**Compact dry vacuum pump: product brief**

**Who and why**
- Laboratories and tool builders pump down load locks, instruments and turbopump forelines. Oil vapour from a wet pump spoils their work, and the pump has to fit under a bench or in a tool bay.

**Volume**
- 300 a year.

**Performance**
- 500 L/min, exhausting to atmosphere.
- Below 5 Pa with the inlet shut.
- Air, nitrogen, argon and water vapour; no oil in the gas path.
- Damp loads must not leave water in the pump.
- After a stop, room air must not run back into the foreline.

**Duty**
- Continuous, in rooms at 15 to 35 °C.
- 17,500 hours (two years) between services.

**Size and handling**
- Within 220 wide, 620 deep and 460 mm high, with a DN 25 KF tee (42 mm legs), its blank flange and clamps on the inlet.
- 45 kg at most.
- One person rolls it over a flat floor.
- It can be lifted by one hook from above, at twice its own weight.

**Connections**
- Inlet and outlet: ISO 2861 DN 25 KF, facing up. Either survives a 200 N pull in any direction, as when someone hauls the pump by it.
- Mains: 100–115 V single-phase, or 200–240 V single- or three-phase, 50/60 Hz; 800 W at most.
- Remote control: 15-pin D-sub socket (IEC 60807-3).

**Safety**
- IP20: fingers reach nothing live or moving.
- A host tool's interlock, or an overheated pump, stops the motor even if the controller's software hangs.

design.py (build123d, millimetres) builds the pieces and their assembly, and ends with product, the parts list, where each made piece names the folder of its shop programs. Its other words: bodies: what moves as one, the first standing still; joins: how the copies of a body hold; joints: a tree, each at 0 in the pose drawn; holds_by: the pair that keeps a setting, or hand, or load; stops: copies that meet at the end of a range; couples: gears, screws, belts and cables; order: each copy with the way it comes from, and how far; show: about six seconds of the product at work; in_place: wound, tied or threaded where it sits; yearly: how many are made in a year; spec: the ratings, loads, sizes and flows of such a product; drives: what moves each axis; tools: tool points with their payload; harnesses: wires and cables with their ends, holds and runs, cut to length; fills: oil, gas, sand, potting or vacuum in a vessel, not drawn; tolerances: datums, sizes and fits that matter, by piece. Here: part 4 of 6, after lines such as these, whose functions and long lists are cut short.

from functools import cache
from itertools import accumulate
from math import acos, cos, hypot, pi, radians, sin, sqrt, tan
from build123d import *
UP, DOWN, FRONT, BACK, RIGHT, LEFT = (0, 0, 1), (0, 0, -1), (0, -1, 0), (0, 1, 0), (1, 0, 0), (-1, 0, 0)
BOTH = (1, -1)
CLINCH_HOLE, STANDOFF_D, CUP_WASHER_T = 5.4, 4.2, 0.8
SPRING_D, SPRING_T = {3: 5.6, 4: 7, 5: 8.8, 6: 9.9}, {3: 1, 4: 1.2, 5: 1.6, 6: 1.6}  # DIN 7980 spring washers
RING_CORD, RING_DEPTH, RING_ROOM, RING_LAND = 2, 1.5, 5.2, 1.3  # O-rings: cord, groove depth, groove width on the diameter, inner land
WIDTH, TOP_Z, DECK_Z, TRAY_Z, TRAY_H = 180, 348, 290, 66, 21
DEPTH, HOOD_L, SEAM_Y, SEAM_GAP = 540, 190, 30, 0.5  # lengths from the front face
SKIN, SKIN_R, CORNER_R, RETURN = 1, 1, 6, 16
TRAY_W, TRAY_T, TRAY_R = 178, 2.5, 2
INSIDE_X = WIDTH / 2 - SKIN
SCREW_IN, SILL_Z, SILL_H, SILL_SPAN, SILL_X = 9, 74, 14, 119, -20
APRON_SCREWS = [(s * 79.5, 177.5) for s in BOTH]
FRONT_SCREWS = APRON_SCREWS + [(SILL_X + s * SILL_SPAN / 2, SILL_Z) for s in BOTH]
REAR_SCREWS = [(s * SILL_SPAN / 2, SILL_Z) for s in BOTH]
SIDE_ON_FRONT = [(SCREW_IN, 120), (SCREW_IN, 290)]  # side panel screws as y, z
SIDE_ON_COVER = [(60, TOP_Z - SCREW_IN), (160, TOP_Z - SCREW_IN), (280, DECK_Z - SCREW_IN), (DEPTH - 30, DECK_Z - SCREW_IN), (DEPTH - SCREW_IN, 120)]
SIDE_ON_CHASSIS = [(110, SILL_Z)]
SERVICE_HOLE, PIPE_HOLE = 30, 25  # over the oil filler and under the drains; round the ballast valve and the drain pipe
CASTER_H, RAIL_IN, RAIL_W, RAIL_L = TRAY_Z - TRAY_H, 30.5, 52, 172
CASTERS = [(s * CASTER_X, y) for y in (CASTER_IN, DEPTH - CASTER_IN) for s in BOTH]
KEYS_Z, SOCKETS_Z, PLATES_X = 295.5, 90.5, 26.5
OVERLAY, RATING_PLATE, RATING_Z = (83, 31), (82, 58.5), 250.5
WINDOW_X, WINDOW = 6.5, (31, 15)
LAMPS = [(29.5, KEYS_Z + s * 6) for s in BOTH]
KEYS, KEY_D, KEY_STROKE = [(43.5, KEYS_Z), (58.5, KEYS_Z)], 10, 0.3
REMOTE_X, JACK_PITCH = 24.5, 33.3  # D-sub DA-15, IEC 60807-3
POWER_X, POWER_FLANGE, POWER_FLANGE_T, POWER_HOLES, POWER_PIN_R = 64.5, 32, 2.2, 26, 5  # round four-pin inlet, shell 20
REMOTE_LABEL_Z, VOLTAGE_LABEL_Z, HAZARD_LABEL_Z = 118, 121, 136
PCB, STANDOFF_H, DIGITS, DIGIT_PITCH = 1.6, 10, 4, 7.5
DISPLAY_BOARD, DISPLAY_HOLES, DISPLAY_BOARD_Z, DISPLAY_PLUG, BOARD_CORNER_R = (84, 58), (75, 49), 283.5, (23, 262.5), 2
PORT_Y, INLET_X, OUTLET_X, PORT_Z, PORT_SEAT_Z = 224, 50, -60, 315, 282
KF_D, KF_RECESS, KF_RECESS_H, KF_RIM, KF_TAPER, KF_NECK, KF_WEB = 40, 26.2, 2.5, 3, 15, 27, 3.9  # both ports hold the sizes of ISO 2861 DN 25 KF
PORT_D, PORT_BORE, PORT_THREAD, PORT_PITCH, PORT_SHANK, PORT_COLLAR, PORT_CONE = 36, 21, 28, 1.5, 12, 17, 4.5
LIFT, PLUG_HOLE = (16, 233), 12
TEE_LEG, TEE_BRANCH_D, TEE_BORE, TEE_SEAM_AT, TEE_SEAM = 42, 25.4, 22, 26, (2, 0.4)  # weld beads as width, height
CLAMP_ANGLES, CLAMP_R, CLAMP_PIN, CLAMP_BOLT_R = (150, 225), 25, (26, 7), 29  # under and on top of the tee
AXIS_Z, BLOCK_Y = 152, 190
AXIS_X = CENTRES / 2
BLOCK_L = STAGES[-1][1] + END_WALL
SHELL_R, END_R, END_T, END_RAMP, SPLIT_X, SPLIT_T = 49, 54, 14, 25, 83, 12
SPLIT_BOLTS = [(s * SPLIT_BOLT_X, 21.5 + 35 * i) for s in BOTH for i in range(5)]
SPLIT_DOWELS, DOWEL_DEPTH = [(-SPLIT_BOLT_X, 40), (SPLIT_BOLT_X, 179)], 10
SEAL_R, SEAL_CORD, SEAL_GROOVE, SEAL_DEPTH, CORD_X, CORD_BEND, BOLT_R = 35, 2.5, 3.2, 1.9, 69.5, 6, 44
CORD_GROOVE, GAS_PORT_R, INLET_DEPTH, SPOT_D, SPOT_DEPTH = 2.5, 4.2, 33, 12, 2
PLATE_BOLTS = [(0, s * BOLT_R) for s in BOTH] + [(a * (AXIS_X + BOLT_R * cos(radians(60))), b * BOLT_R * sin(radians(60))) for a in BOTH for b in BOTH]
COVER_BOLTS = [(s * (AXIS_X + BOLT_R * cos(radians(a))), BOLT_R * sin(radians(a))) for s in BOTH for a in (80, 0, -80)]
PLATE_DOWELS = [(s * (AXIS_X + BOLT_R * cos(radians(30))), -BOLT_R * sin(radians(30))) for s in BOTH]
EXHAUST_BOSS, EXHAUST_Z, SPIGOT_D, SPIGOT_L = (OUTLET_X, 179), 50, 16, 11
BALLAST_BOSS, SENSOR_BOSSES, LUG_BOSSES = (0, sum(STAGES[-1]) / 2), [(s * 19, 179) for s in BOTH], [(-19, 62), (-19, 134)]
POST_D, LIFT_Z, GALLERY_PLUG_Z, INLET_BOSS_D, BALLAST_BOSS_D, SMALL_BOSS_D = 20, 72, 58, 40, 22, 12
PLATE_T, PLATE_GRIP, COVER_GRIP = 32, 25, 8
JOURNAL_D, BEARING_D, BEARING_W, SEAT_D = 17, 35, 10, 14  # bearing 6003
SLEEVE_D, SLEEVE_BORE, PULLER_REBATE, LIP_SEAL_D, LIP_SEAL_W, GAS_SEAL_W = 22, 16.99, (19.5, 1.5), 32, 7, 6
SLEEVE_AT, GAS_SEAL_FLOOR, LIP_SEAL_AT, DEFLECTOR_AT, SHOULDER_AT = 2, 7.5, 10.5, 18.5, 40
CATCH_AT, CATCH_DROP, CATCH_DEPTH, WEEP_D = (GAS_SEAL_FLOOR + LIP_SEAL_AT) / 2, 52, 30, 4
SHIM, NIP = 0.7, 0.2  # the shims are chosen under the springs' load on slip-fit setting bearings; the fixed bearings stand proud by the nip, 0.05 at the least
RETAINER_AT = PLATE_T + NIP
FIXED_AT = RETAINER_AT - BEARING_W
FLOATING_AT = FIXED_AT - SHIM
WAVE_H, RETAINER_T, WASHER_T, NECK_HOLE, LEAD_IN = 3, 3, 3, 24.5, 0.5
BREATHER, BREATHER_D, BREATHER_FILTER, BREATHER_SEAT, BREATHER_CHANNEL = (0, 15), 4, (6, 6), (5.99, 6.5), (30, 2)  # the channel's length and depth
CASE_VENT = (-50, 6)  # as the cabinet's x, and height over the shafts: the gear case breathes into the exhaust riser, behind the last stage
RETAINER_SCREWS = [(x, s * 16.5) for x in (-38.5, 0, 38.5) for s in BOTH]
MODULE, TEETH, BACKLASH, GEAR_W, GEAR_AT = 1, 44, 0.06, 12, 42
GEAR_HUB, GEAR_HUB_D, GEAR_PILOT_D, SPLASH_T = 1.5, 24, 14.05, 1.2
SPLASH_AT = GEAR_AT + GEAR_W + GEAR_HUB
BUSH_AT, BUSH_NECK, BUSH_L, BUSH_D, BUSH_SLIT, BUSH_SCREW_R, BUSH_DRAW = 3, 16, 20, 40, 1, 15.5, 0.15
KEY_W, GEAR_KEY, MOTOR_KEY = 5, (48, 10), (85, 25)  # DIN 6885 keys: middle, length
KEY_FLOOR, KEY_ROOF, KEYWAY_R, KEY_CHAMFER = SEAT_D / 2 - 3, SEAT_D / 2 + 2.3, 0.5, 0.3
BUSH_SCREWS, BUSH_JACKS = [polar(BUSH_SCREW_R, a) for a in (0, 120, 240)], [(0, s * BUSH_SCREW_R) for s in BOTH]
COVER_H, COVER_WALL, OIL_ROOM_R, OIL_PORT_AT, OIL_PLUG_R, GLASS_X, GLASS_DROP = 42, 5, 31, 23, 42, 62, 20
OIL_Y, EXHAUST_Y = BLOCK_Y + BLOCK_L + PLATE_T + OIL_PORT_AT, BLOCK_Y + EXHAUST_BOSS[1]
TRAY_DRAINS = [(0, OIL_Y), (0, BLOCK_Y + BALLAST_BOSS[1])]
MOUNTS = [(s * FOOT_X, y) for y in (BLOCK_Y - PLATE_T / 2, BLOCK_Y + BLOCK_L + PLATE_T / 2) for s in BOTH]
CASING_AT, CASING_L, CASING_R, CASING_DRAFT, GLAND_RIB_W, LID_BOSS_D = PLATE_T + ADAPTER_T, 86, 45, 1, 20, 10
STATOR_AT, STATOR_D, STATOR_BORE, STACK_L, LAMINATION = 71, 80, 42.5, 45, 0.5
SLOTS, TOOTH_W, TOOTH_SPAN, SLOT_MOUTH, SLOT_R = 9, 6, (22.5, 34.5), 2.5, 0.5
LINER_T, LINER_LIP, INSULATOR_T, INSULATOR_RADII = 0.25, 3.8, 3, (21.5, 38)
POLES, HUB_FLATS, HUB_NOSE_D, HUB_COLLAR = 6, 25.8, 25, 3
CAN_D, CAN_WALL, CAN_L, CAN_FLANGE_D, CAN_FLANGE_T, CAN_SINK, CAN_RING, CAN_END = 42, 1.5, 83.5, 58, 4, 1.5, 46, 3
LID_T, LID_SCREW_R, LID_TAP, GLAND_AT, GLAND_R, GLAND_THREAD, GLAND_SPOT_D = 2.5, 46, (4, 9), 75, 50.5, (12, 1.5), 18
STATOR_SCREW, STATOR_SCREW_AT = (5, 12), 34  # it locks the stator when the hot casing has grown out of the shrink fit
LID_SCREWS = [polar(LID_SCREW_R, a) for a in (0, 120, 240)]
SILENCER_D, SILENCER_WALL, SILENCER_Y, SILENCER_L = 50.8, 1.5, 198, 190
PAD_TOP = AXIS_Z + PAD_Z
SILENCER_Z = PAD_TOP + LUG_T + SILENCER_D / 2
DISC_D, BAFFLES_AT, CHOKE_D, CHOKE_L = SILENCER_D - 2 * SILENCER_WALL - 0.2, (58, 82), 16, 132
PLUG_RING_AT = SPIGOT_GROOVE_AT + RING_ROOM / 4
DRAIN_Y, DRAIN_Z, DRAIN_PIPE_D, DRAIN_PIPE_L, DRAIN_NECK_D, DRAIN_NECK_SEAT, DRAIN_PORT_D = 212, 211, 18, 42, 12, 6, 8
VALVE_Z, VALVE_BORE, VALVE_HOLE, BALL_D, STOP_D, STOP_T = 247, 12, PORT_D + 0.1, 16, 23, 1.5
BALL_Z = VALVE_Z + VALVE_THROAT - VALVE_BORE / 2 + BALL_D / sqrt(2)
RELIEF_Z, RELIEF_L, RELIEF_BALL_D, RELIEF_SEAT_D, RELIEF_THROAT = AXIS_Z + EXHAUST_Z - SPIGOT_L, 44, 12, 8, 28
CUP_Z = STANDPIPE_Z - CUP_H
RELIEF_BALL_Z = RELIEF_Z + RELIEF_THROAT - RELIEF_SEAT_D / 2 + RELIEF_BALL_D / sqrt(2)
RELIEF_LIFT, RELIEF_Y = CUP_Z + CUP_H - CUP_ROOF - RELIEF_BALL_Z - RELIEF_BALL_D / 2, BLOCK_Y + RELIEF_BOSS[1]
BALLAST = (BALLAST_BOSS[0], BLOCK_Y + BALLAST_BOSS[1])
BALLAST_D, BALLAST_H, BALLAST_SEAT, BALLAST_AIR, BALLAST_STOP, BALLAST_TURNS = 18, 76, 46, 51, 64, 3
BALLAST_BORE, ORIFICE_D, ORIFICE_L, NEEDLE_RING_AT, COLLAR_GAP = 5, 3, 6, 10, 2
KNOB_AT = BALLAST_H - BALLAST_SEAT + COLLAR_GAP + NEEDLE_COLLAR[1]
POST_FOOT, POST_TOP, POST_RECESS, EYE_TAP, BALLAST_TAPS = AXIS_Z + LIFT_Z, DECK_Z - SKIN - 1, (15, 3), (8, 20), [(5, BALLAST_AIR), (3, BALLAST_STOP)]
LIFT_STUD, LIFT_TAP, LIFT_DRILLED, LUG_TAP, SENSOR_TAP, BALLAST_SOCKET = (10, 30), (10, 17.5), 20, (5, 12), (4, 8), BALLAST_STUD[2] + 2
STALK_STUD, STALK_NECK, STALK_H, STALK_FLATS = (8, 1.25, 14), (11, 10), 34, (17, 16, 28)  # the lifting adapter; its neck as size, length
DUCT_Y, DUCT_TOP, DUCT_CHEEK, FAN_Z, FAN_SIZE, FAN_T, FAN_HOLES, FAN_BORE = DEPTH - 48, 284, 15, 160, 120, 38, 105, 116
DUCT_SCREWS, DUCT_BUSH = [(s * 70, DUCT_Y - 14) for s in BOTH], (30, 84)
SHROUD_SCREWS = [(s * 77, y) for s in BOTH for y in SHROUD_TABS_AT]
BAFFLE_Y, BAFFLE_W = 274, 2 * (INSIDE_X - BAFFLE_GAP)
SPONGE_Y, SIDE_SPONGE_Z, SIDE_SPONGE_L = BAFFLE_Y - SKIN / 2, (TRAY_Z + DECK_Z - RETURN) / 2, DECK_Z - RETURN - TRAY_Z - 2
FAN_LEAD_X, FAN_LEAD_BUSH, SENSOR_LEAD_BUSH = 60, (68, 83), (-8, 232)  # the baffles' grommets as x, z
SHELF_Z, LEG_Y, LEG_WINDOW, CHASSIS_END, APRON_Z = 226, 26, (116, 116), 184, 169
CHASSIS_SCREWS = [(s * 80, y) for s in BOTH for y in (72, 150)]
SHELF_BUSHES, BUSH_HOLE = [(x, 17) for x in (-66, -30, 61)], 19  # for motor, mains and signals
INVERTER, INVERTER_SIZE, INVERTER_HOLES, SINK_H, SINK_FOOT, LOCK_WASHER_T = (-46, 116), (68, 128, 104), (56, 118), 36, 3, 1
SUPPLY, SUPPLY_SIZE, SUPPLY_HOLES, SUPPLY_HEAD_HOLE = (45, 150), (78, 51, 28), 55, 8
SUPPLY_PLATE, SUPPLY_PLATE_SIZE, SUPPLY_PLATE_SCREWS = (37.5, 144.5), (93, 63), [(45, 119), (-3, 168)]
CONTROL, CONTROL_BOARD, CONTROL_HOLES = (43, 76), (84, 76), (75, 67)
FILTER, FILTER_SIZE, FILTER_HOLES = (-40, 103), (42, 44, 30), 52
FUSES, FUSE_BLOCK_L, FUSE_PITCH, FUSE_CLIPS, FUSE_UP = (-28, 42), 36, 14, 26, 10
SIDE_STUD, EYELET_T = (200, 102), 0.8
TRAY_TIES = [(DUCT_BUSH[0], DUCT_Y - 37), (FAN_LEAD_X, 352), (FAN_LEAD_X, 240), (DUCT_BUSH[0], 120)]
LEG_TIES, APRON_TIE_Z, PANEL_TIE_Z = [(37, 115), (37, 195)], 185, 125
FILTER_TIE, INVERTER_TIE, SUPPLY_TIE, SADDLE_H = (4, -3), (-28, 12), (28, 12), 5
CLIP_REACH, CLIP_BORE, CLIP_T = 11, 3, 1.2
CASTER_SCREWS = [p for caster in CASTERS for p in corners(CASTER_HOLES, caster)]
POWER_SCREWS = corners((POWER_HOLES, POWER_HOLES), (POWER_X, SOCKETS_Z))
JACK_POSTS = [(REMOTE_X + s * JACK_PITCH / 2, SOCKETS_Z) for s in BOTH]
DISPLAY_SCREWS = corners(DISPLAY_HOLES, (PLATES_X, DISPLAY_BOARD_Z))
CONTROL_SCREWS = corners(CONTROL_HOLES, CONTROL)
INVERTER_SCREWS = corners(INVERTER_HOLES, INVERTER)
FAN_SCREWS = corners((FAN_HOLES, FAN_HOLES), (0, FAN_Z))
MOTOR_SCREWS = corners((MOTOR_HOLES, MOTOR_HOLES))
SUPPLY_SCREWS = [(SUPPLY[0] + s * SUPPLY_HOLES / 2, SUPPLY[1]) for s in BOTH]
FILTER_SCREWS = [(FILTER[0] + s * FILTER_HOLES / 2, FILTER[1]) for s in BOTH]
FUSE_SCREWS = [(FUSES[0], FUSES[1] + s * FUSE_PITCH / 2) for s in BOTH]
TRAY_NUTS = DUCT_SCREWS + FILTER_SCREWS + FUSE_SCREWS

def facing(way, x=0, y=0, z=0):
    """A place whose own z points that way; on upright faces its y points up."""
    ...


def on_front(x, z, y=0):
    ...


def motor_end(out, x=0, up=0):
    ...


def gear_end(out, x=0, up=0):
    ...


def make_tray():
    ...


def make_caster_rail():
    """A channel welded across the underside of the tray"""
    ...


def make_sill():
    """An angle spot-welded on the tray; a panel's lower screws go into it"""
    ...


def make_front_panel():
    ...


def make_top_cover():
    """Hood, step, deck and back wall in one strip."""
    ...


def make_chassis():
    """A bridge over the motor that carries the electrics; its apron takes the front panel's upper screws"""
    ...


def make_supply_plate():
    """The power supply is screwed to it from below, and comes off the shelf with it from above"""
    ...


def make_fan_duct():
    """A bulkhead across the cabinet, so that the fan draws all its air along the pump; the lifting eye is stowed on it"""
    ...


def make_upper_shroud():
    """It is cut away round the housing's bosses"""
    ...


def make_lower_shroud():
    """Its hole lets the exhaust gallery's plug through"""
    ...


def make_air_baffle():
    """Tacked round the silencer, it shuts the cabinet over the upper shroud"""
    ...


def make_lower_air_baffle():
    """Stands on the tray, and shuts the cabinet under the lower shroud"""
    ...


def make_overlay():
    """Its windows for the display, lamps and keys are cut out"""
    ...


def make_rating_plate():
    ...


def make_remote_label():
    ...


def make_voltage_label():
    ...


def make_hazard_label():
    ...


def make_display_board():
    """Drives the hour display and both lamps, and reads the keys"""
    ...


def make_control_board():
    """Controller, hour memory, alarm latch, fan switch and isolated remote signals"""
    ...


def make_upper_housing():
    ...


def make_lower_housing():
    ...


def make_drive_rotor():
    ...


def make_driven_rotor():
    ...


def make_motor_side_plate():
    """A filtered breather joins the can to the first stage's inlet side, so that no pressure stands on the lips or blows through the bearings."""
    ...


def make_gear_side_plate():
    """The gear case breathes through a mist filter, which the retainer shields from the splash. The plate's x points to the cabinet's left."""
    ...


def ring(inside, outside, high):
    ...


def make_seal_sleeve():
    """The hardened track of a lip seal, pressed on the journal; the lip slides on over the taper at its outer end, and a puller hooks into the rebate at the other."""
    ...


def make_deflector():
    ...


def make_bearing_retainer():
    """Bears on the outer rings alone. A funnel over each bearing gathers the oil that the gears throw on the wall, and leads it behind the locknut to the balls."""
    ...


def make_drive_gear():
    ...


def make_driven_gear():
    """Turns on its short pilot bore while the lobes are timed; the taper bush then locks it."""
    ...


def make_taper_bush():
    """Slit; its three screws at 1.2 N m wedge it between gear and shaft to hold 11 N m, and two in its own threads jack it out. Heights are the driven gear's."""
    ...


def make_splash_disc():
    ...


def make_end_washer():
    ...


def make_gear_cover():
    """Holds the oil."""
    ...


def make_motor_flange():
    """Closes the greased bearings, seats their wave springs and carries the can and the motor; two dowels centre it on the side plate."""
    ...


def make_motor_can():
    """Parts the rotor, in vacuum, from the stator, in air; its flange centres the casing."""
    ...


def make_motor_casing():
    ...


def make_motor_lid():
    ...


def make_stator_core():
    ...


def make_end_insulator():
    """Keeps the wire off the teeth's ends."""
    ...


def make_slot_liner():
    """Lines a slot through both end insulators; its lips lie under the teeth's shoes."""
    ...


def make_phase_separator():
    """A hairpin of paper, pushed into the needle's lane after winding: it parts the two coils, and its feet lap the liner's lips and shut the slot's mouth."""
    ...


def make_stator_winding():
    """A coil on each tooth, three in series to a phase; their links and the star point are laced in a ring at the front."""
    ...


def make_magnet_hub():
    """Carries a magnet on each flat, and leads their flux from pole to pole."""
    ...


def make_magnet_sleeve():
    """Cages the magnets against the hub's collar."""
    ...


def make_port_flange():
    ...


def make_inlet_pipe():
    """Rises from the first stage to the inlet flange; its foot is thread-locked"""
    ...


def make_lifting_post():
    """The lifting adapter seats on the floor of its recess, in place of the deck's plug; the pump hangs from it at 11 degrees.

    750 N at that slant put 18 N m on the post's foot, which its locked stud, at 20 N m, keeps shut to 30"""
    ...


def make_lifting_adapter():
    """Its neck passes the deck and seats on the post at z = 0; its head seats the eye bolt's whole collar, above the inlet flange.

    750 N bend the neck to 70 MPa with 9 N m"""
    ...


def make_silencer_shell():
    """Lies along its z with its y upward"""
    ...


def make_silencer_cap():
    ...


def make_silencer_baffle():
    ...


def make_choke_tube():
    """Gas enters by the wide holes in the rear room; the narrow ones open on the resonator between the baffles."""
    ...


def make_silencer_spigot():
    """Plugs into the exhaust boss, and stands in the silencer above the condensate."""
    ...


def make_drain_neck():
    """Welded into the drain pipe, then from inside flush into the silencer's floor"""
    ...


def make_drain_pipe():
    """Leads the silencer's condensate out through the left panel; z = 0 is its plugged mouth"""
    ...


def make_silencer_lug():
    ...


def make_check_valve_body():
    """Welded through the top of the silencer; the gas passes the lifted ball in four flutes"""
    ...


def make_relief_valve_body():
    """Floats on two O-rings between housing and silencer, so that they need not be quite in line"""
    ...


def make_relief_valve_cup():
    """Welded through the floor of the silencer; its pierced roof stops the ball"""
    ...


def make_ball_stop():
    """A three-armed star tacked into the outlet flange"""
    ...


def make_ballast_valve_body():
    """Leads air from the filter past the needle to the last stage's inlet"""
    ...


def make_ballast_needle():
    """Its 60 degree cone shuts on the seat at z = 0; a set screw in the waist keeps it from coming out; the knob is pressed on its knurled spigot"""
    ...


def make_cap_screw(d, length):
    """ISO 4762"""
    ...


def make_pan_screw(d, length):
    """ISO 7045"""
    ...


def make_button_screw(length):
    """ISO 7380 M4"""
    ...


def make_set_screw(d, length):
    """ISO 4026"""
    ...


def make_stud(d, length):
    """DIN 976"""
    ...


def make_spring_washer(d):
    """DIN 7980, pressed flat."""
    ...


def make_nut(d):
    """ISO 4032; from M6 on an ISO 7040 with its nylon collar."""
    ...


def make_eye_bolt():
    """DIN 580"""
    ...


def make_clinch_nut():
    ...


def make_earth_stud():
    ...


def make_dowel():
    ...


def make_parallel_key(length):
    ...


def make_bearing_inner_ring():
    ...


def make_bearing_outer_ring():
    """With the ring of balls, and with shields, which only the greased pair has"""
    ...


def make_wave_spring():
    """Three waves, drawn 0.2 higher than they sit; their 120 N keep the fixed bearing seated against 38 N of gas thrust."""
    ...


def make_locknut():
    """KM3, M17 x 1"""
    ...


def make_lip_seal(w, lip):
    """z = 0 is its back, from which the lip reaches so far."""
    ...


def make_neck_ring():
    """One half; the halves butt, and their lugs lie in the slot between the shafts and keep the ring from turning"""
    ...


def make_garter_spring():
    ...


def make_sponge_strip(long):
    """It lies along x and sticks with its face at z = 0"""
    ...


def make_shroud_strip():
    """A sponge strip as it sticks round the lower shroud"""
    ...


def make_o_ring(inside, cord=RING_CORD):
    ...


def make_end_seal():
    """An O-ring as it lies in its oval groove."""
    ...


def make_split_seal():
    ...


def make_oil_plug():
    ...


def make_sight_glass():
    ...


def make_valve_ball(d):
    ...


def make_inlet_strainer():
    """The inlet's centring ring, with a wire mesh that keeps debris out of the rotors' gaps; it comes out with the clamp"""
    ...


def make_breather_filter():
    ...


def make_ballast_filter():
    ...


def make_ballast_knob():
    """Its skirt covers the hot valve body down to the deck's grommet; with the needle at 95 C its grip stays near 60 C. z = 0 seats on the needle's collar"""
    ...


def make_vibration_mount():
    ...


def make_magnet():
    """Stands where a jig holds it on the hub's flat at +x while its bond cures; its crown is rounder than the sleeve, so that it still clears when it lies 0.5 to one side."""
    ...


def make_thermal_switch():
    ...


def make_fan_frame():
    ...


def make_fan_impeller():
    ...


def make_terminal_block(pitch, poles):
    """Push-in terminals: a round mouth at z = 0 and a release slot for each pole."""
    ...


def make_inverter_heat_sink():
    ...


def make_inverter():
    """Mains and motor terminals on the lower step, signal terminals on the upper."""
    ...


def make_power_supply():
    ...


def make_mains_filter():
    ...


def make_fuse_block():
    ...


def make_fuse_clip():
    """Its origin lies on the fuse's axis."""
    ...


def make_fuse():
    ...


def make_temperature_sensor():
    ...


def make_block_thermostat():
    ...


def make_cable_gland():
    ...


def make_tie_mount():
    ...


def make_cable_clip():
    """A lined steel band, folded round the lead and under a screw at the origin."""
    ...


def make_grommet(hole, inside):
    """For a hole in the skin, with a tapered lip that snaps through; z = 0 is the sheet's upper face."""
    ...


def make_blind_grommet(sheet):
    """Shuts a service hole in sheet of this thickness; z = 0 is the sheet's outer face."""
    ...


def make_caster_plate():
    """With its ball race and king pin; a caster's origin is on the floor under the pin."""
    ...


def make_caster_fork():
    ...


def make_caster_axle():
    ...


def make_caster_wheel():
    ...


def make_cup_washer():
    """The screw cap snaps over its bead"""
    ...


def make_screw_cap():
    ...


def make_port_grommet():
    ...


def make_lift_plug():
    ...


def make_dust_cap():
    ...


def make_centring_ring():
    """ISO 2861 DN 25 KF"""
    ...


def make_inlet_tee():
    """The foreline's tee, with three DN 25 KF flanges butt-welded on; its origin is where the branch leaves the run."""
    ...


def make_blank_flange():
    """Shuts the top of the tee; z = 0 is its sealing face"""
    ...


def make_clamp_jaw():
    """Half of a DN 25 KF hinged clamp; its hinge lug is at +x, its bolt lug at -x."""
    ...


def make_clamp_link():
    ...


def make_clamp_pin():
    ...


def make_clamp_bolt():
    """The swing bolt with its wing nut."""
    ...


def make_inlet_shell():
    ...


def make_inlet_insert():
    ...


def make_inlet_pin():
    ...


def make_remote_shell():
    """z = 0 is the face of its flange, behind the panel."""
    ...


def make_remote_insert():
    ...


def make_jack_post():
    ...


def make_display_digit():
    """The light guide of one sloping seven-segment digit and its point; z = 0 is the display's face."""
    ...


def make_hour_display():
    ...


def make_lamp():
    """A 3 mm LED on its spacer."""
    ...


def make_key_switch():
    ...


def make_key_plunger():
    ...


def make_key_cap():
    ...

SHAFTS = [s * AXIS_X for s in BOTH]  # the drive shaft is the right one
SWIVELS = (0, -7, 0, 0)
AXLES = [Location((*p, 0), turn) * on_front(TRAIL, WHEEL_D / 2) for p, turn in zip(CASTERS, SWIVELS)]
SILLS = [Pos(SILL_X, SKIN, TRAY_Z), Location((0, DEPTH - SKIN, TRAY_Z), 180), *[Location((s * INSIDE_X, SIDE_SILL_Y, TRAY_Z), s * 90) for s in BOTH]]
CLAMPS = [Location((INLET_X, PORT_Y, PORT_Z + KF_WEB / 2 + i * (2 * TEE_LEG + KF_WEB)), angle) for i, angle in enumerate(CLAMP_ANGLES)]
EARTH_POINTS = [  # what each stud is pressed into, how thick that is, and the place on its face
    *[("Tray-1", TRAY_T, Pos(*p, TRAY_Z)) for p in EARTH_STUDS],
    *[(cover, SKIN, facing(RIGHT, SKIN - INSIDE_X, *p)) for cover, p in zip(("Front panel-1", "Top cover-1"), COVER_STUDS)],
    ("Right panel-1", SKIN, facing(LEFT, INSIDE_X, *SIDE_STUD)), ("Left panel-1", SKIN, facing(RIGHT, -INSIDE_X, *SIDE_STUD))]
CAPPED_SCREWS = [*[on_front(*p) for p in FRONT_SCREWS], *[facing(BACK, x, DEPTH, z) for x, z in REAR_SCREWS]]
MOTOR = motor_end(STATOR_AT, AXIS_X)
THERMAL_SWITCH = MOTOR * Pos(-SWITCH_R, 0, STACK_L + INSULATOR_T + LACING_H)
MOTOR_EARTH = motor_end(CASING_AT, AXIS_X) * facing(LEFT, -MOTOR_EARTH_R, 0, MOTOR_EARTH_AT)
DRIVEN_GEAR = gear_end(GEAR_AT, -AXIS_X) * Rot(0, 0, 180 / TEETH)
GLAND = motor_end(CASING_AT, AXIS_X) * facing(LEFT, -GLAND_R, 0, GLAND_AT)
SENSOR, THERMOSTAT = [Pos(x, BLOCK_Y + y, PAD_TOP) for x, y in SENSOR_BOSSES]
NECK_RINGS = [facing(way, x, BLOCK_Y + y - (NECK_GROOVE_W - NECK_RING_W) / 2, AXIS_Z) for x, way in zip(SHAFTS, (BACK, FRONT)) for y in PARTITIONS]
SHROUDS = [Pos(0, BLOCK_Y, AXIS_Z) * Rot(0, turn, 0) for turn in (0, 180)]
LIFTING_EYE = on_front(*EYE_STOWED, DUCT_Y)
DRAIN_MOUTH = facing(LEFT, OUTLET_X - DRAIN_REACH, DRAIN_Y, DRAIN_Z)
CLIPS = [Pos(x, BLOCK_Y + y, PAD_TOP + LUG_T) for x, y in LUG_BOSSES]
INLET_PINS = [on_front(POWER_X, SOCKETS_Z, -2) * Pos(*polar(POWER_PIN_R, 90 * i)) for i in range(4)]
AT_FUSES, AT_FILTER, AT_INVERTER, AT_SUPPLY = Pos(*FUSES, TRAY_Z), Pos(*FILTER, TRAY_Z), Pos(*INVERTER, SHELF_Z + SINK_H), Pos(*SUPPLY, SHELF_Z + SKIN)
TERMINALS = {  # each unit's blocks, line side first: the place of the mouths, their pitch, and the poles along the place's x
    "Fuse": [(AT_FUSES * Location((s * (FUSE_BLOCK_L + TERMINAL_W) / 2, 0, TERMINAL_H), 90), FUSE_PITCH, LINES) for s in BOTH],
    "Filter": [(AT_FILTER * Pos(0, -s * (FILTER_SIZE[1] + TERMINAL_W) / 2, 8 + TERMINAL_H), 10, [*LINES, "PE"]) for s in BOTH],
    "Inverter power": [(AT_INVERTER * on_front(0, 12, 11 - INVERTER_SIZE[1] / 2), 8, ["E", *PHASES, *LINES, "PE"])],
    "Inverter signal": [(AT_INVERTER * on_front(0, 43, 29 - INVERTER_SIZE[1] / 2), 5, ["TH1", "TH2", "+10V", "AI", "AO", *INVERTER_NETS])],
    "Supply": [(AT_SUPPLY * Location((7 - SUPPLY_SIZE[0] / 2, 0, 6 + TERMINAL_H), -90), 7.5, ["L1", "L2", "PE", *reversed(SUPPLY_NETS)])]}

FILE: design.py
TIE_MOUNTS = [  # what each is stuck on, and its place; the bundle runs along the place's y
    *[("Tray-1", Pos(*p, TRAY_Z)) for p in TRAY_TIES],
    *[("Chassis-1", facing(LEFT, INSIDE_X - SKIN, *p)) for p in LEG_TIES],
    *[("Chassis-1", facing(BACK, x, 2 * SKIN, APRON_TIE_Z)) for x, _ in SHELF_BUSHES],
    ("Power supply-1", AT_SUPPLY * Pos(*SUPPLY_TIE, SUPPLY_SIZE[2])),
    ("Front panel-1", facing(BACK, REMOTE_X, SKIN, PANEL_TIE_Z)),
    ("Mains filter-1", AT_FILTER * Pos(*FILTER_TIE, FILTER_SIZE[2])),
    ("Inverter-1", AT_INVERTER * facing(RIGHT, INVERTER_SIZE[0] / 2, *INVERTER_TIE) * Rot(0, 0, 90))]


def shaft_ends(motor_out, gear_out):
    return [end(out, x) for end, out in ((motor_end, motor_out), (gear_end, gear_out)) for x in SHAFTS]


def inside_sides(places):
    return [facing(way, s * (INSIDE_X - SKIN), y, z) for s, way in ((1, LEFT), (-1, RIGHT)) for y, z in places]


def in_silencer(along):
    return facing(BACK, OUTLET_X, SILENCER_Y + along, SILENCER_Z)


if __name__ == "__main__":
    clinch_nut, dowel, button_m4x8, lock_washer = make_clinch_nut(), make_dowel(), make_button_screw(8), ring(4.3, 8, LOCK_WASHER_T)
    pan_m3x8, pan_m4x8, cap_m5x16 = make_pan_screw(3, 8), make_pan_screw(4, 8), make_cap_screw(5, 16)
    standoff, end_seal, fork = ring(3, STANDOFF_D, STANDOFF_H), make_end_seal(), make_caster_fork()
    assembly = Compound(children=[
        Pos(0, 0, TRAY_Z) * make_tray(),  # Tray-1
        *[Location((0, y, CASTER_H), turn) * make_caster_rail() for y, turn in ((RAIL_IN, 0), (DEPTH - RAIL_IN, 180))],  # Caster rail
        *[facing(DOWN, *p, TRAY_Z - TRAY_T) * clinch_nut for p in TRAY_NUTS],  # Tray nut
        *[Pos(*p, CASTER_H + TRAY_T) * clinch_nut for p in CASTER_SCREWS],  # Rail nut
        *[place * make_sill() for place in SILLS],  # Sill
        Pos(0, BAFFLE_Y, TRAY_Z) * make_lower_air_baffle(),  # Lower air baffle-1
        *[facing(DOWN, *p, TRAY_Z - TRAY_T) * make_blind_grommet(TRAY_T) for p in TRAY_DRAINS],  # Tray plug
        *[place * facing(BACK, s * SILL_SPAN / 2, SKIN, SILL_Z - TRAY_Z) * clinch_nut for place in SILLS for s in BOTH],  # Sill nut
        *[place * Pos(0, 0, -sheet) * make_earth_stud() for _, sheet, place in EARTH_POINTS],  # Earth stud
        *[place * Pos(0, 0, EYELET_T) * lock_washer for *_, place in EARTH_POINTS],  # Earth washer
        *[place * Pos(0, 0, EYELET_T + LOCK_WASHER_T) * make_nut(4) for *_, place in EARTH_POINTS],  # Earth nut
        *[Pos(*p) * make_caster_plate() for p in CASTERS],  # Caster plate
        *[Location((*p, 0), turn) * fork for p, turn in zip(CASTERS, SWIVELS)],  # Caster fork
        *[place * make_caster_axle() for place in AXLES],  # Caster axle
        *[place * make_caster_wheel() for place in AXLES],  # Caster wheel
        *[facing(DOWN, *p, CASTER_H - 2) * make_spring_washer(4) for p in CASTER_SCREWS],  # Caster washer
        *[facing(DOWN, *p, CASTER_H - 2 - SPRING_T[4]) * make_button_screw(10) for p in CASTER_SCREWS],  # Caster screw

        Pos(0, BLOCK_Y, AXIS_Z) * make_lower_housing(),  # Lower housing-1
        Pos(0, BLOCK_Y, AXIS_Z) * make_upper_housing(),  # Upper housing-1
        *[Pos(0, BLOCK_Y, AXIS_Z - RING_DEPTH / 2) * Rot(0, turn, 0) * make_split_seal() for turn in (0, 180)],  # Split seal
        *[Pos(x, BLOCK_Y + y, AXIS_Z - 8) * dowel for x, y in SPLIT_DOWELS],  # Housing dowel
        *[Pos(x, BLOCK_Y + y, AXIS_Z + SPLIT_T) * make_spring_washer(6) for x, y in SPLIT_BOLTS],  # Housing washer
        *[Pos(x, BLOCK_Y + y, AXIS_Z + SPLIT_T + SPRING_T[6]) * make_cap_screw(6, 25) for x, y in SPLIT_BOLTS],  # Housing screw
        facing(BACK, AXIS_X, BLOCK_Y, AXIS_Z) * make_drive_rotor(),  # Drive rotor-1
        facing(BACK, -AXIS_X, BLOCK_Y, AXIS_Z) * make_driven_rotor(),  # Driven rotor-1
        *[place * Rot(turn, 0, 0) * make_neck_ring() for turn in (0, 180) for place in NECK_RINGS],  # Neck ring
        *[place * make_garter_spring() for place in NECK_RINGS],  # Garter spring
        motor_end(0) * make_motor_side_plate(),  # Motor side plate-1
        gear_end(0) * make_gear_side_plate(),  # Gear side plate-1
        *[end(-8, *p) * dowel for end in (motor_end, gear_end) for p in PLATE_DOWELS],  # Plate dowel
        *[end(PLATE_GRIP, *p) * make_cap_screw(6, 35) for end in (motor_end, gear_end) for p in PLATE_BOLTS],  # Plate screw
        *[end(out) * end_seal for end in (motor_end, gear_end) for out in (SEAL_DEPTH / 2, PLATE_T - SEAL_DEPTH / 2)],  # End seal
        *[place * make_seal_sleeve() for place in shaft_ends(SLEEVE_AT, SLEEVE_AT)],  # Seal sleeve
        *[place * make_lip_seal(LIP_SEAL_W, 6) for place in shaft_ends(LIP_SEAL_AT, LIP_SEAL_AT)],  # Lip seal
        *[gear_end(GAS_SEAL_FLOOR, x) * facing(DOWN) * make_lip_seal(GAS_SEAL_W, 3.5) for x in SHAFTS],  # Gas seal
        *[end(PLATE_T - BREATHER_FILTER[1], *p) * make_breather_filter() for end, p in ((motor_end, BREATHER), (gear_end, CASE_VENT))],  # Breather filter
        *[facing(DOWN, x, BLOCK_Y + BLOCK_L + CATCH_AT, AXIS_Z - CATCH_DROP) * make_oil_plug() for x in SHAFTS],  # Catch plug
        *[place * make_deflector() for place in shaft_ends(DEFLECTOR_AT, DEFLECTOR_AT)],  # Deflector
        *[gear_end(FLOATING_AT, x) * ring(JOURNAL_D + 0.1, 23, SHIM) for x in SHAFTS],  # Shim
        *[motor_end(FLOATING_AT, x) * make_bearing_inner_ring() for x in SHAFTS],  # Floating bearing inner ring
        *[motor_end(FLOATING_AT, x) * make_bearing_outer_ring() for x in SHAFTS],  # Floating bearing outer ring
        *[gear_end(FIXED_AT, x) * make_bearing_inner_ring() for x in SHAFTS],  # Fixed bearing inner ring
        *[gear_end(FIXED_AT, x) * make_bearing_outer_ring() for x in SHAFTS],  # Fixed bearing outer ring
        *[place * make_locknut() for place in shaft_ends(FLOATING_AT + BEARING_W, RETAINER_AT)],  # Locknut
        *[motor_end(FLOATING_AT + BEARING_W, x) * make_wave_spring() for x in SHAFTS],  # Wave spring
        gear_end(RETAINER_AT) * make_bearing_retainer(),  # Bearing retainer-1
        *[gear_end(RETAINER_AT + RETAINER_T, *p) * make_cap_screw(4, 10) for p in RETAINER_SCREWS],  # Retainer screw, thread lock
        gear_end(GEAR_AT, AXIS_X) * make_drive_gear(),  # Drive gear-1
        Pos(AXIS_X, BLOCK_Y + BLOCK_L + GEAR_KEY[0], AXIS_Z + KEY_FLOOR) * make_parallel_key(GEAR_KEY[1]),  # Gear key-1
        gear_end(SPLASH_AT, AXIS_X) * make_splash_disc(),  # Splash disc-1
        DRIVEN_GEAR * make_driven_gear(),  # Driven gear-1
        DRIVEN_GEAR * make_taper_bush(),  # Taper bush-1
        *[DRIVEN_GEAR * Pos(*p, BUSH_L) * make_cap_screw(4, 16) for p in BUSH_SCREWS],  # Bush screw, thread lock
        *[end(out, AXIS_X) * make_end_washer() for end, out in ((motor_end, STATOR_AT + STACK_L), (gear_end, SPLASH_AT + SPLASH_T))],  # End washer
        *[end(out + WASHER_T, AXIS_X) * make_cap_screw(5, 12) for end, out in ((motor_end, STATOR_AT + STACK_L), (gear_end, SPLASH_AT + SPLASH_T))],  # Shaft screw, thread lock
        gear_end(PLATE_T) * make_gear_cover(),  # Gear cover-1
        *[gear_end(PLATE_T + COVER_GRIP, *p) * make_spring_washer(5) for p in COVER_BOLTS],  # Gear cover washer
        *[gear_end(PLATE_T + COVER_GRIP + SPRING_T[5], *p) * cap_m5x16 for p in COVER_BOLTS],  # Gear cover screw
        *[facing(way, 0, OIL_Y, AXIS_Z + way[2] * OIL_PLUG_R) * make_oil_plug() for way in (UP, DOWN)],  # Oil plug
        facing(RIGHT, GLASS_X, OIL_Y, AXIS_Z - GLASS_DROP) * make_sight_glass(),  # Sight glass-1
        SHROUDS[0] * make_upper_shroud(),  # Upper shroud-1
        SHROUDS[1] * make_lower_shroud(),  # Lower shroud-1
        *[place * Pos(*p, SPLIT_T + SPOT_DEPTH + SKIN) * pan_m4x8 for place in SHROUDS for p in SHROUD_SCREWS],  # Shroud screw, thread lock
        SHROUDS[1] * Pos(0, SPONGE_Y - BLOCK_Y) * make_shroud_strip(),  # Shroud strip-1
        SENSOR * make_temperature_sensor(),  # Temperature sensor-1
        THERMOSTAT * make_block_thermostat(),  # Block thermostat-1
        *[Pos(*p, TRAY_Z) * make_vibration_mount() for p in MOUNTS],  # Vibration mount
        *[facing(DOWN, *p, TRAY_Z - TRAY_T) * ring(6.4, 12, 1.6) for p in MOUNTS],  # Mount washer
        *[facing(DOWN, *p, TRAY_Z - TRAY_T - 1.6) * make_nut(6) for p in MOUNTS],  # Mount nut

        motor_end(PLATE_T) * make_motor_flange(),  # Motor flange-1
        *[motor_end(PLATE_T - 8, *p) * dowel for p in PLATE_DOWELS],  # Flange dowel
        *[motor_end(PLATE_T + COVER_GRIP, *p) * make_spring_washer(5) for p in COVER_BOLTS],  # Motor flange washer
        *[motor_end(PLATE_T + COVER_GRIP + SPRING_T[5], *p) * cap_m5x16 for p in COVER_BOLTS],  # Motor flange screw
        MOTOR * make_magnet_hub(),  # Magnet hub-1
        *[MOTOR * place * make_magnet() for place in PolarLocations(0, POLES)],  # Magnet
        MOTOR * make_magnet_sleeve(),  # Magnet sleeve-1
        Pos(AXIS_X, BLOCK_Y - MOTOR_KEY[0], AXIS_Z + KEY_FLOOR) * make_parallel_key(MOTOR_KEY[1]),  # Motor key-1
        motor_end(CASING_AT - CAN_SINK - RING_DEPTH / 2, AXIS_X) * make_o_ring(CAN_RING),  # Can seal-1
        motor_end(CASING_AT - CAN_SINK, AXIS_X) * make_motor_can(),  # Motor can-1
        motor_end(CASING_AT, AXIS_X) * make_motor_casing(),  # Motor casing-1
        MOTOR * make_stator_core(),  # Stator core-1
        motor_end(CASING_AT, AXIS_X) * facing(LEFT, -STATOR_D / 2 - STATOR_SCREW[1], 0, STATOR_SCREW_AT) * make_set_screw(*STATOR_SCREW),  # Stator set screw, thread lock-1
        *[MOTOR * Pos(0, 0, z) * make_end_insulator() for z in (-INSULATOR_T, STACK_L)],  # End insulator
        *[MOTOR * place * Pos(0, 0, -INSULATOR_T) * make_slot_liner() for place in PolarLocations(0, SLOTS, start_angle=180)],  # Slot liner
        MOTOR * make_stator_winding(),  # Stator winding-1
        *[MOTOR * place * Pos(0, 0, -INSULATOR_T) * make_phase_separator() for place in PolarLocations(0, SLOTS, start_angle=180)],  # Phase separator
        THERMAL_SWITCH * make_thermal_switch(),  # Thermal switch-1
        MOTOR_EARTH * lock_washer,  # Motor earth washer-1
        MOTOR_EARTH * Pos(0, 0, EYELET_T + LOCK_WASHER_T) * pan_m4x8,  # Motor earth screw-1
        *[motor_end(CASING_AT + COVER_GRIP, AXIS_X + x, z) * make_spring_washer(5) for x, z in MOTOR_SCREWS],  # Motor washer
        *[motor_end(CASING_AT + COVER_GRIP + SPRING_T[5], AXIS_X + x, z) * cap_m5x16 for x, z in MOTOR_SCREWS],  # Motor screw
        motor_end(CASING_AT + CASING_L, AXIS_X) * make_motor_lid(),  # Motor lid-1
        *[motor_end(CASING_AT + CASING_L + LID_T, AXIS_X + x, z) * make_spring_washer(4) for x, z in LID_SCREWS],  # Lid washer
        *[motor_end(CASING_AT + CASING_L + LID_T + SPRING_T[4], AXIS_X + x, z) * make_cap_screw(4, 10) for x, z in LID_SCREWS],  # Lid screw
        GLAND * make_cable_gland(),  # Cable gland-1

        Pos(INLET_X, PORT_Y, PAD_TOP) * make_inlet_pipe(),  # Inlet pipe-1
        *[Pos(x, PORT_Y, PORT_SEAT_Z) * make_port_flange() for x in (INLET_X, OUTLET_X)],  # Port flange
        *[Pos(x, PORT_Y, z - RING_DEPTH / 2) * make_o_ring(PORT_THREAD) for x, z in ((INLET_X, PORT_SEAT_Z), (OUTLET_X, PORT_SEAT_Z), (INLET_X, PAD_TOP))],  # Port seal
        Pos(*LIFT, POST_FOOT + LIFT_STUD[1] / 2) * make_stud(*LIFT_STUD),  # Lifting stud, thread lock-1
        Pos(*LIFT, POST_FOOT) * make_lifting_post(),  # Lifting post-1
        in_silencer(0) * make_silencer_shell(),  # Silencer shell-1
        Pos(0, BAFFLE_Y, 0) * make_air_baffle(),  # Air baffle-1
        *[in_silencer(along) * make_silencer_cap() for along in (1, SILENCER_L - 1 - SILENCER_WALL)],  # Silencer cap
        *[in_silencer(along) * make_silencer_baffle() for along in BAFFLES_AT],  # Silencer baffle
        in_silencer(SILENCER_L - 1 - SILENCER_WALL - CHOKE_L) * make_choke_tube(),  # Choke tube-1
        Pos(OUTLET_X, EXHAUST_Y, AXIS_Z + EXHAUST_Z - SPIGOT_L) * make_silencer_spigot(),  # Silencer spigot-1
        Pos(OUTLET_X, EXHAUST_Y, AXIS_Z + EXHAUST_Z - SPIGOT_L + PLUG_RING_AT) * make_o_ring(12.5),  # Spigot seal-1
        Pos(OUTLET_X, DRAIN_Y, DRAIN_Z + DRAIN_NECK_SEAT) * make_drain_neck(),  # Drain neck-1
        DRAIN_MOUTH * make_drain_pipe(),  # Drain pipe-1
        *[place * make_oil_plug() for place in (DRAIN_MOUTH, facing(DOWN, *TRAY_DRAINS[1], AXIS_Z - GALLERY_PLUG_Z))],  # Condensate plug
        *[Pos(x, BLOCK_Y + y, PAD_TOP) * make_silencer_lug() for x, y in LUG_BOSSES],  # Silencer lug
        *[place * make_cable_clip() for place in CLIPS],  # Cable clip
        *[place * Pos(0, 0, CLIP_T) * make_cap_screw(5, 20) for place in CLIPS],  # Lug screw, thread lock
        Pos(OUTLET_X, PORT_Y, VALVE_Z) * make_check_valve_body(),  # Check valve body-1
        Pos(OUTLET_X, PORT_Y, BALL_Z) * make_valve_ball(BALL_D),  # Check ball-1
        Pos(OUTLET_X, RELIEF_Y, RELIEF_Z) * make_relief_valve_body(),  # Relief valve body-1
        *[Pos(OUTLET_X, RELIEF_Y, RELIEF_Z + z) * make_o_ring(18.5) for z in (PLUG_RING_AT, RELIEF_L - PLUG_RING_AT)],  # Relief valve seal
        Pos(OUTLET_X, RELIEF_Y, RELIEF_BALL_Z) * make_valve_ball(RELIEF_BALL_D),  # Relief ball-1
        Pos(OUTLET_X, RELIEF_Y, CUP_Z) * make_relief_valve_cup(),  # Relief valve cup-1
        Pos(OUTLET_X, PORT_Y, PORT_SEAT_Z - PORT_SHANK) * make_ball_stop(),  # Ball stop-1
        Pos(*BALLAST, PAD_TOP) * make_ballast_valve_body(),  # Ballast valve body-1
        Pos(*BALLAST, PAD_TOP - RING_DEPTH / 2) * make_o_ring(10),  # Ballast seal-1
        Pos(*BALLAST, PAD_TOP + BALLAST_SEAT) * make_ballast_needle(),  # Ballast needle-1
        Pos(*BALLAST, PAD_TOP + BALLAST_SEAT + KNOB_AT) * make_ballast_knob(),  # Ballast knob-1
        Pos(*BALLAST, PAD_TOP + BALLAST_SEAT + NEEDLE_RING_AT) * make_o_ring(4.3, 1.5),  # Needle seal-1
        facing(BACK, BALLAST[0], BALLAST[1] + 8, PAD_TOP + BALLAST_AIR) * make_ballast_filter(),  # Ballast filter-1
        facing(BACK, BALLAST[0], BALLAST[1] + 8.5, PAD_TOP + BALLAST_STOP) * make_set_screw(3, 6),  # Needle stop screw, thread lock-1
        CLAMPS[0] * make_inlet_strainer(),  # Inlet strainer-1
        CLAMPS[0] * make_o_ring(28, 5),  # Inlet strainer seal-1
        CLAMPS[1] * make_centring_ring(),  # Centring ring-1

        CLAMPS[1] * make_o_ring(28, 5),  # Centring ring seal-1
        Pos(INLET_X, PORT_Y, PORT_Z + KF_WEB + TEE_LEG) * make_inlet_tee(),  # Inlet tee-1
        CLAMPS[1] * facing(DOWN, z=KF_WEB / 2) * make_blank_flange(),  # Blank flange-1
        *[place * Rot(turn, 0, 0) * make_clamp_jaw() for place in CLAMPS for turn in (0, 180)],  # Clamp jaw
        *[place * make_clamp_link() for place in CLAMPS],  # Clamp link
        *[place * Pos(CLAMP_PIN[0], s * CLAMP_PIN[1]) * make_clamp_pin() for place in CLAMPS for s in BOTH],  # Clamp pin
        *[place * on_front(-CLAMP_BOLT_R, 0) * make_clamp_bolt() for place in CLAMPS],  # Clamp bolt
        Pos(OUTLET_X, PORT_Y, PORT_Z) * make_dust_cap(),  # Dust cap-1

        Pos(0, DUCT_Y, TRAY_Z) * make_fan_duct(),  # Fan duct-1
        *[on_front(*p, DUCT_Y) * clinch_nut for p in FAN_SCREWS],  # Duct nut
        *[Pos(*p, TRAY_Z + SKIN) * pan_m4x8 for p in DUCT_SCREWS],  # Duct screw
        facing(BACK, 0, DUCT_Y + SKIN, FAN_Z) * make_fan_frame(),  # Fan frame-1
        facing(BACK, 0, DUCT_Y + SKIN, FAN_Z) * make_fan_impeller(),  # Fan impeller-1
        *[facing(BACK, x, DUCT_Y + SKIN + FAN_T, z) * make_spring_washer(4) for x, z in FAN_SCREWS],  # Fan washer
        *[facing(BACK, x, DUCT_Y + SKIN + FAN_T + SPRING_T[4], z) * make_pan_screw(4, 45) for x, z in FAN_SCREWS],  # Fan screw
        LIFTING_EYE * make_lifting_adapter(),  # Lifting adapter-1
        LIFTING_EYE * Pos(0, 0, STALK_H) * make_eye_bolt(),  # Eye bolt, thread lock-1
        LIFTING_EYE * facing(DOWN, z=-SKIN) * ring(8.4, 16, 1.6),  # Adapter washer-1
        LIFTING_EYE * facing(DOWN, z=-SKIN - 1.6) * make_nut(8),  # Adapter nut-1
        make_chassis(),  # Chassis-1
        *[place * clinch_nut for place in inside_sides(SIDE_ON_CHASSIS)],  # Chassis nut
        *[facing(BACK, x, 2 * SKIN, z) * clinch_nut for x, z in APRON_SCREWS],  # Chassis nut
        *[Pos(*p, TRAY_Z + SKIN) * clinch_nut for p in CHASSIS_SCREWS],  # Chassis nut
        *[facing(DOWN, *p, SHELF_Z - SKIN) * clinch_nut for p in INVERTER_SCREWS + SUPPLY_PLATE_SCREWS],  # Chassis nut
        *[facing(DOWN, *p, TRAY_Z - TRAY_T) * pan_m4x8 for p in CHASSIS_SCREWS],  # Chassis screw
        *[place * make_grommet(BUSH_HOLE, 15) for place in (*[Pos(*p, SHELF_Z) for p in SHELF_BUSHES], on_front(*DUCT_BUSH, DUCT_Y))],  # Cable grommet
        *[on_front(*p, BAFFLE_Y - SKIN) * make_grommet(BUSH_HOLE, 15) for p in (FAN_LEAD_BUSH, SENSOR_LEAD_BUSH)],  # Cable grommet
        *[place * make_tie_mount() for _, place in TIE_MOUNTS],  # Tie mount
        Pos(*INVERTER, SHELF_Z) * make_inverter_heat_sink(),  # Inverter heat sink-1
        AT_INVERTER * make_inverter(),  # Inverter-1
        *[place * make_terminal_block(*row) for place, *row in TERMINALS["Inverter power"]],  # Inverter power terminals
        *[place * make_terminal_block(*row) for place, *row in TERMINALS["Inverter signal"]],  # Inverter signal terminals
        *[Pos(*p, SHELF_Z + SINK_FOOT) * lock_washer for p in INVERTER_SCREWS],  # Lock washer
        *[Pos(*p, SHELF_Z + SINK_FOOT + LOCK_WASHER_T) * pan_m4x8 for p in INVERTER_SCREWS],  # Inverter screw
        Pos(0, 0, SHELF_Z) * make_supply_plate(),  # Supply plate-1
        *[Pos(*p, SHELF_Z + SKIN) * lock_washer for p in SUPPLY_PLATE_SCREWS],  # Supply plate washer
        *[Pos(*p, SHELF_Z + SKIN + LOCK_WASHER_T) * pan_m4x8 for p in SUPPLY_PLATE_SCREWS],  # Supply plate screw
        AT_SUPPLY * make_power_supply(),  # Power supply-1
        *[place * make_terminal_block(*row) for place, *row in TERMINALS["Supply"]],  # Supply terminals
        *[facing(DOWN, *p, SHELF_Z) * make_pan_screw(3, 4) for p in SUPPLY_SCREWS],  # Supply screw
        *[Pos(*p, SHELF_Z - SKIN) * standoff for p in CONTROL_SCREWS],  # Control standoff
        Pos(*CONTROL, SHELF_Z - SKIN + STANDOFF_H) * make_control_board(),  # Control board-1
        *[Pos(*p, SHELF_Z - SKIN + STANDOFF_H + PCB) * pan_m3x8 for p in CONTROL_SCREWS],  # Control board screw
        AT_FILTER * make_mains_filter(),  # Mains filter-1
        *[place * make_terminal_block(*row) for place, *row in TERMINALS["Filter"]],  # Filter terminals
        *[Pos(*p, TRAY_Z + 1) * pan_m4x8 for p in FILTER_SCREWS],  # Filter screw
        AT_FUSES * make_fuse_block(),  # Fuse block-1
        *[place * make_terminal_block(*row) for place, *row in TERMINALS["Fuse"]],  # Fuse terminals
        *[Pos(*FUSES, TRAY_Z + FUSE_UP) * place * make_fuse_clip() for place in GridLocations(FUSE_CLIPS, FUSE_PITCH, 2, 3)],  # Fuse clip
        *[Pos(*p, TRAY_Z + 5) * make_pan_screw(4, 12) for p in FUSE_SCREWS],  # Fuse block screw
        *[facing(RIGHT, FUSES[0], FUSES[1] + i * FUSE_PITCH, TRAY_Z + FUSE_UP) * make_fuse() for i in (-1, 0, 1)],  # Fuse

        make_front_panel(),  # Front panel-1
        *[place * clinch_nut for place in inside_sides(SIDE_ON_FRONT)],  # Front panel nut
        *[on_front(*p, -CUP_WASHER_T) * button_m4x8 for p in FRONT_SCREWS],  # Front screw
        *[place * make_cup_washer() for place in CAPPED_SCREWS],  # Cup washer
        *[place * make_screw_cap() for place in CAPPED_SCREWS],  # Screw cap
        on_front(PLATES_X, KEYS_Z) * make_overlay(),  # Overlay-1
        on_front(PLATES_X, RATING_Z) * make_rating_plate(),  # Rating plate-1
        on_front(REMOTE_X, REMOTE_LABEL_Z) * make_remote_label(),  # Remote label-1
        on_front(POWER_X, VOLTAGE_LABEL_Z) * make_voltage_label(),  # Voltage label-1
        on_front(POWER_X, HAZARD_LABEL_Z) * make_hazard_label(),  # Hazard label-1
        *[facing(BACK, x, 0, z) * standoff for x, z in DISPLAY_SCREWS],  # Display standoff
        on_front(PLATES_X, DISPLAY_BOARD_Z, STANDOFF_H + PCB) * make_display_board(),  # Display board-1
        *[facing(BACK, x, STANDOFF_H + PCB, z) * pan_m3x8 for x, z in DISPLAY_SCREWS],  # Display board screw
        on_front(WINDOW_X, KEYS_Z) * make_hour_display(),  # Hour display-1
        *[on_front(WINDOW_X, KEYS_Z) * place * make_display_digit() for place in GridLocations(DIGIT_PITCH, 0, DIGITS, 1)],  # Display digit
        on_front(*LAMPS[0], STANDOFF_H) * make_lamp(),  # Run lamp-1
        on_front(*LAMPS[1], STANDOFF_H) * make_lamp(),  # Alarm lamp-1
        *[on_front(*p, STANDOFF_H) * make_key_switch() for p in KEYS],  # Key switch
        *[on_front(*p, STANDOFF_H) * make_key_plunger() for p in KEYS],  # Key plunger
        on_front(*KEYS[0], STANDOFF_H) * make_key_cap(),  # Start key-1
        on_front(*KEYS[1], STANDOFF_H) * make_key_cap(),  # Reset key-1
        on_front(POWER_X, SOCKETS_Z) * make_inlet_shell(),  # Power inlet shell-1
        on_front(POWER_X, SOCKETS_Z, -2) * make_inlet_insert(),  # Power inlet insert-1
        *[place * make_inlet_pin() for place in INLET_PINS],  # Power inlet pin
        *[on_front(*p, -POWER_FLANGE_T) * make_spring_washer(3) for p in POWER_SCREWS],  # Power inlet washer
        *[on_front(*p, -POWER_FLANGE_T - SPRING_T[3]) * pan_m3x8 for p in POWER_SCREWS],  # Power inlet screw
        *[facing(BACK, x, SKIN, z) * make_nut(3) for x, z in POWER_SCREWS],  # Power inlet nut
        on_front(REMOTE_X, SOCKETS_Z, SKIN) * make_remote_shell(),  # Remote socket shell-1
        on_front(REMOTE_X, SOCKETS_Z, SKIN) * make_remote_insert(),  # Remote socket insert-1
        *[on_front(*p) * Rot(0, 0, 30) * make_jack_post() for p in JACK_POSTS],  # Jack post
        *[facing(BACK, x, SKIN + 1, z) * Rot(0, 0, 30) * make_nut(3) for x, z in JACK_POSTS],  # Jack post nut

        make_top_cover(),  # Top cover-1
        facing(DOWN, 0, SPONGE_Y, DECK_Z - SKIN) * make_sponge_strip(BAFFLE_W),  # Deck strip-1
        *[place * clinch_nut for place in inside_sides(SIDE_ON_COVER)],  # Top cover nut
        *[facing(BACK, x, DEPTH + CUP_WASHER_T, z) * button_m4x8 for x, z in REAR_SCREWS],  # Rear screw
        *[Pos(x, PORT_Y, DECK_Z) * make_port_grommet() for x in (INLET_X, OUTLET_X)],  # Port grommet
        Pos(*BALLAST, DECK_Z) * make_grommet(PIPE_HOLE, BALLAST_D),  # Ballast grommet-1
        facing(LEFT, -WIDTH / 2, DRAIN_Y, DRAIN_Z) * make_grommet(PIPE_HOLE, DRAIN_PIPE_D),  # Drain grommet-1
        Pos(0, OIL_Y, DECK_Z) * make_blind_grommet(SKIN),  # Deck plug-1
        Pos(*LIFT, DECK_Z) * make_lift_plug(),  # Lift plug-1
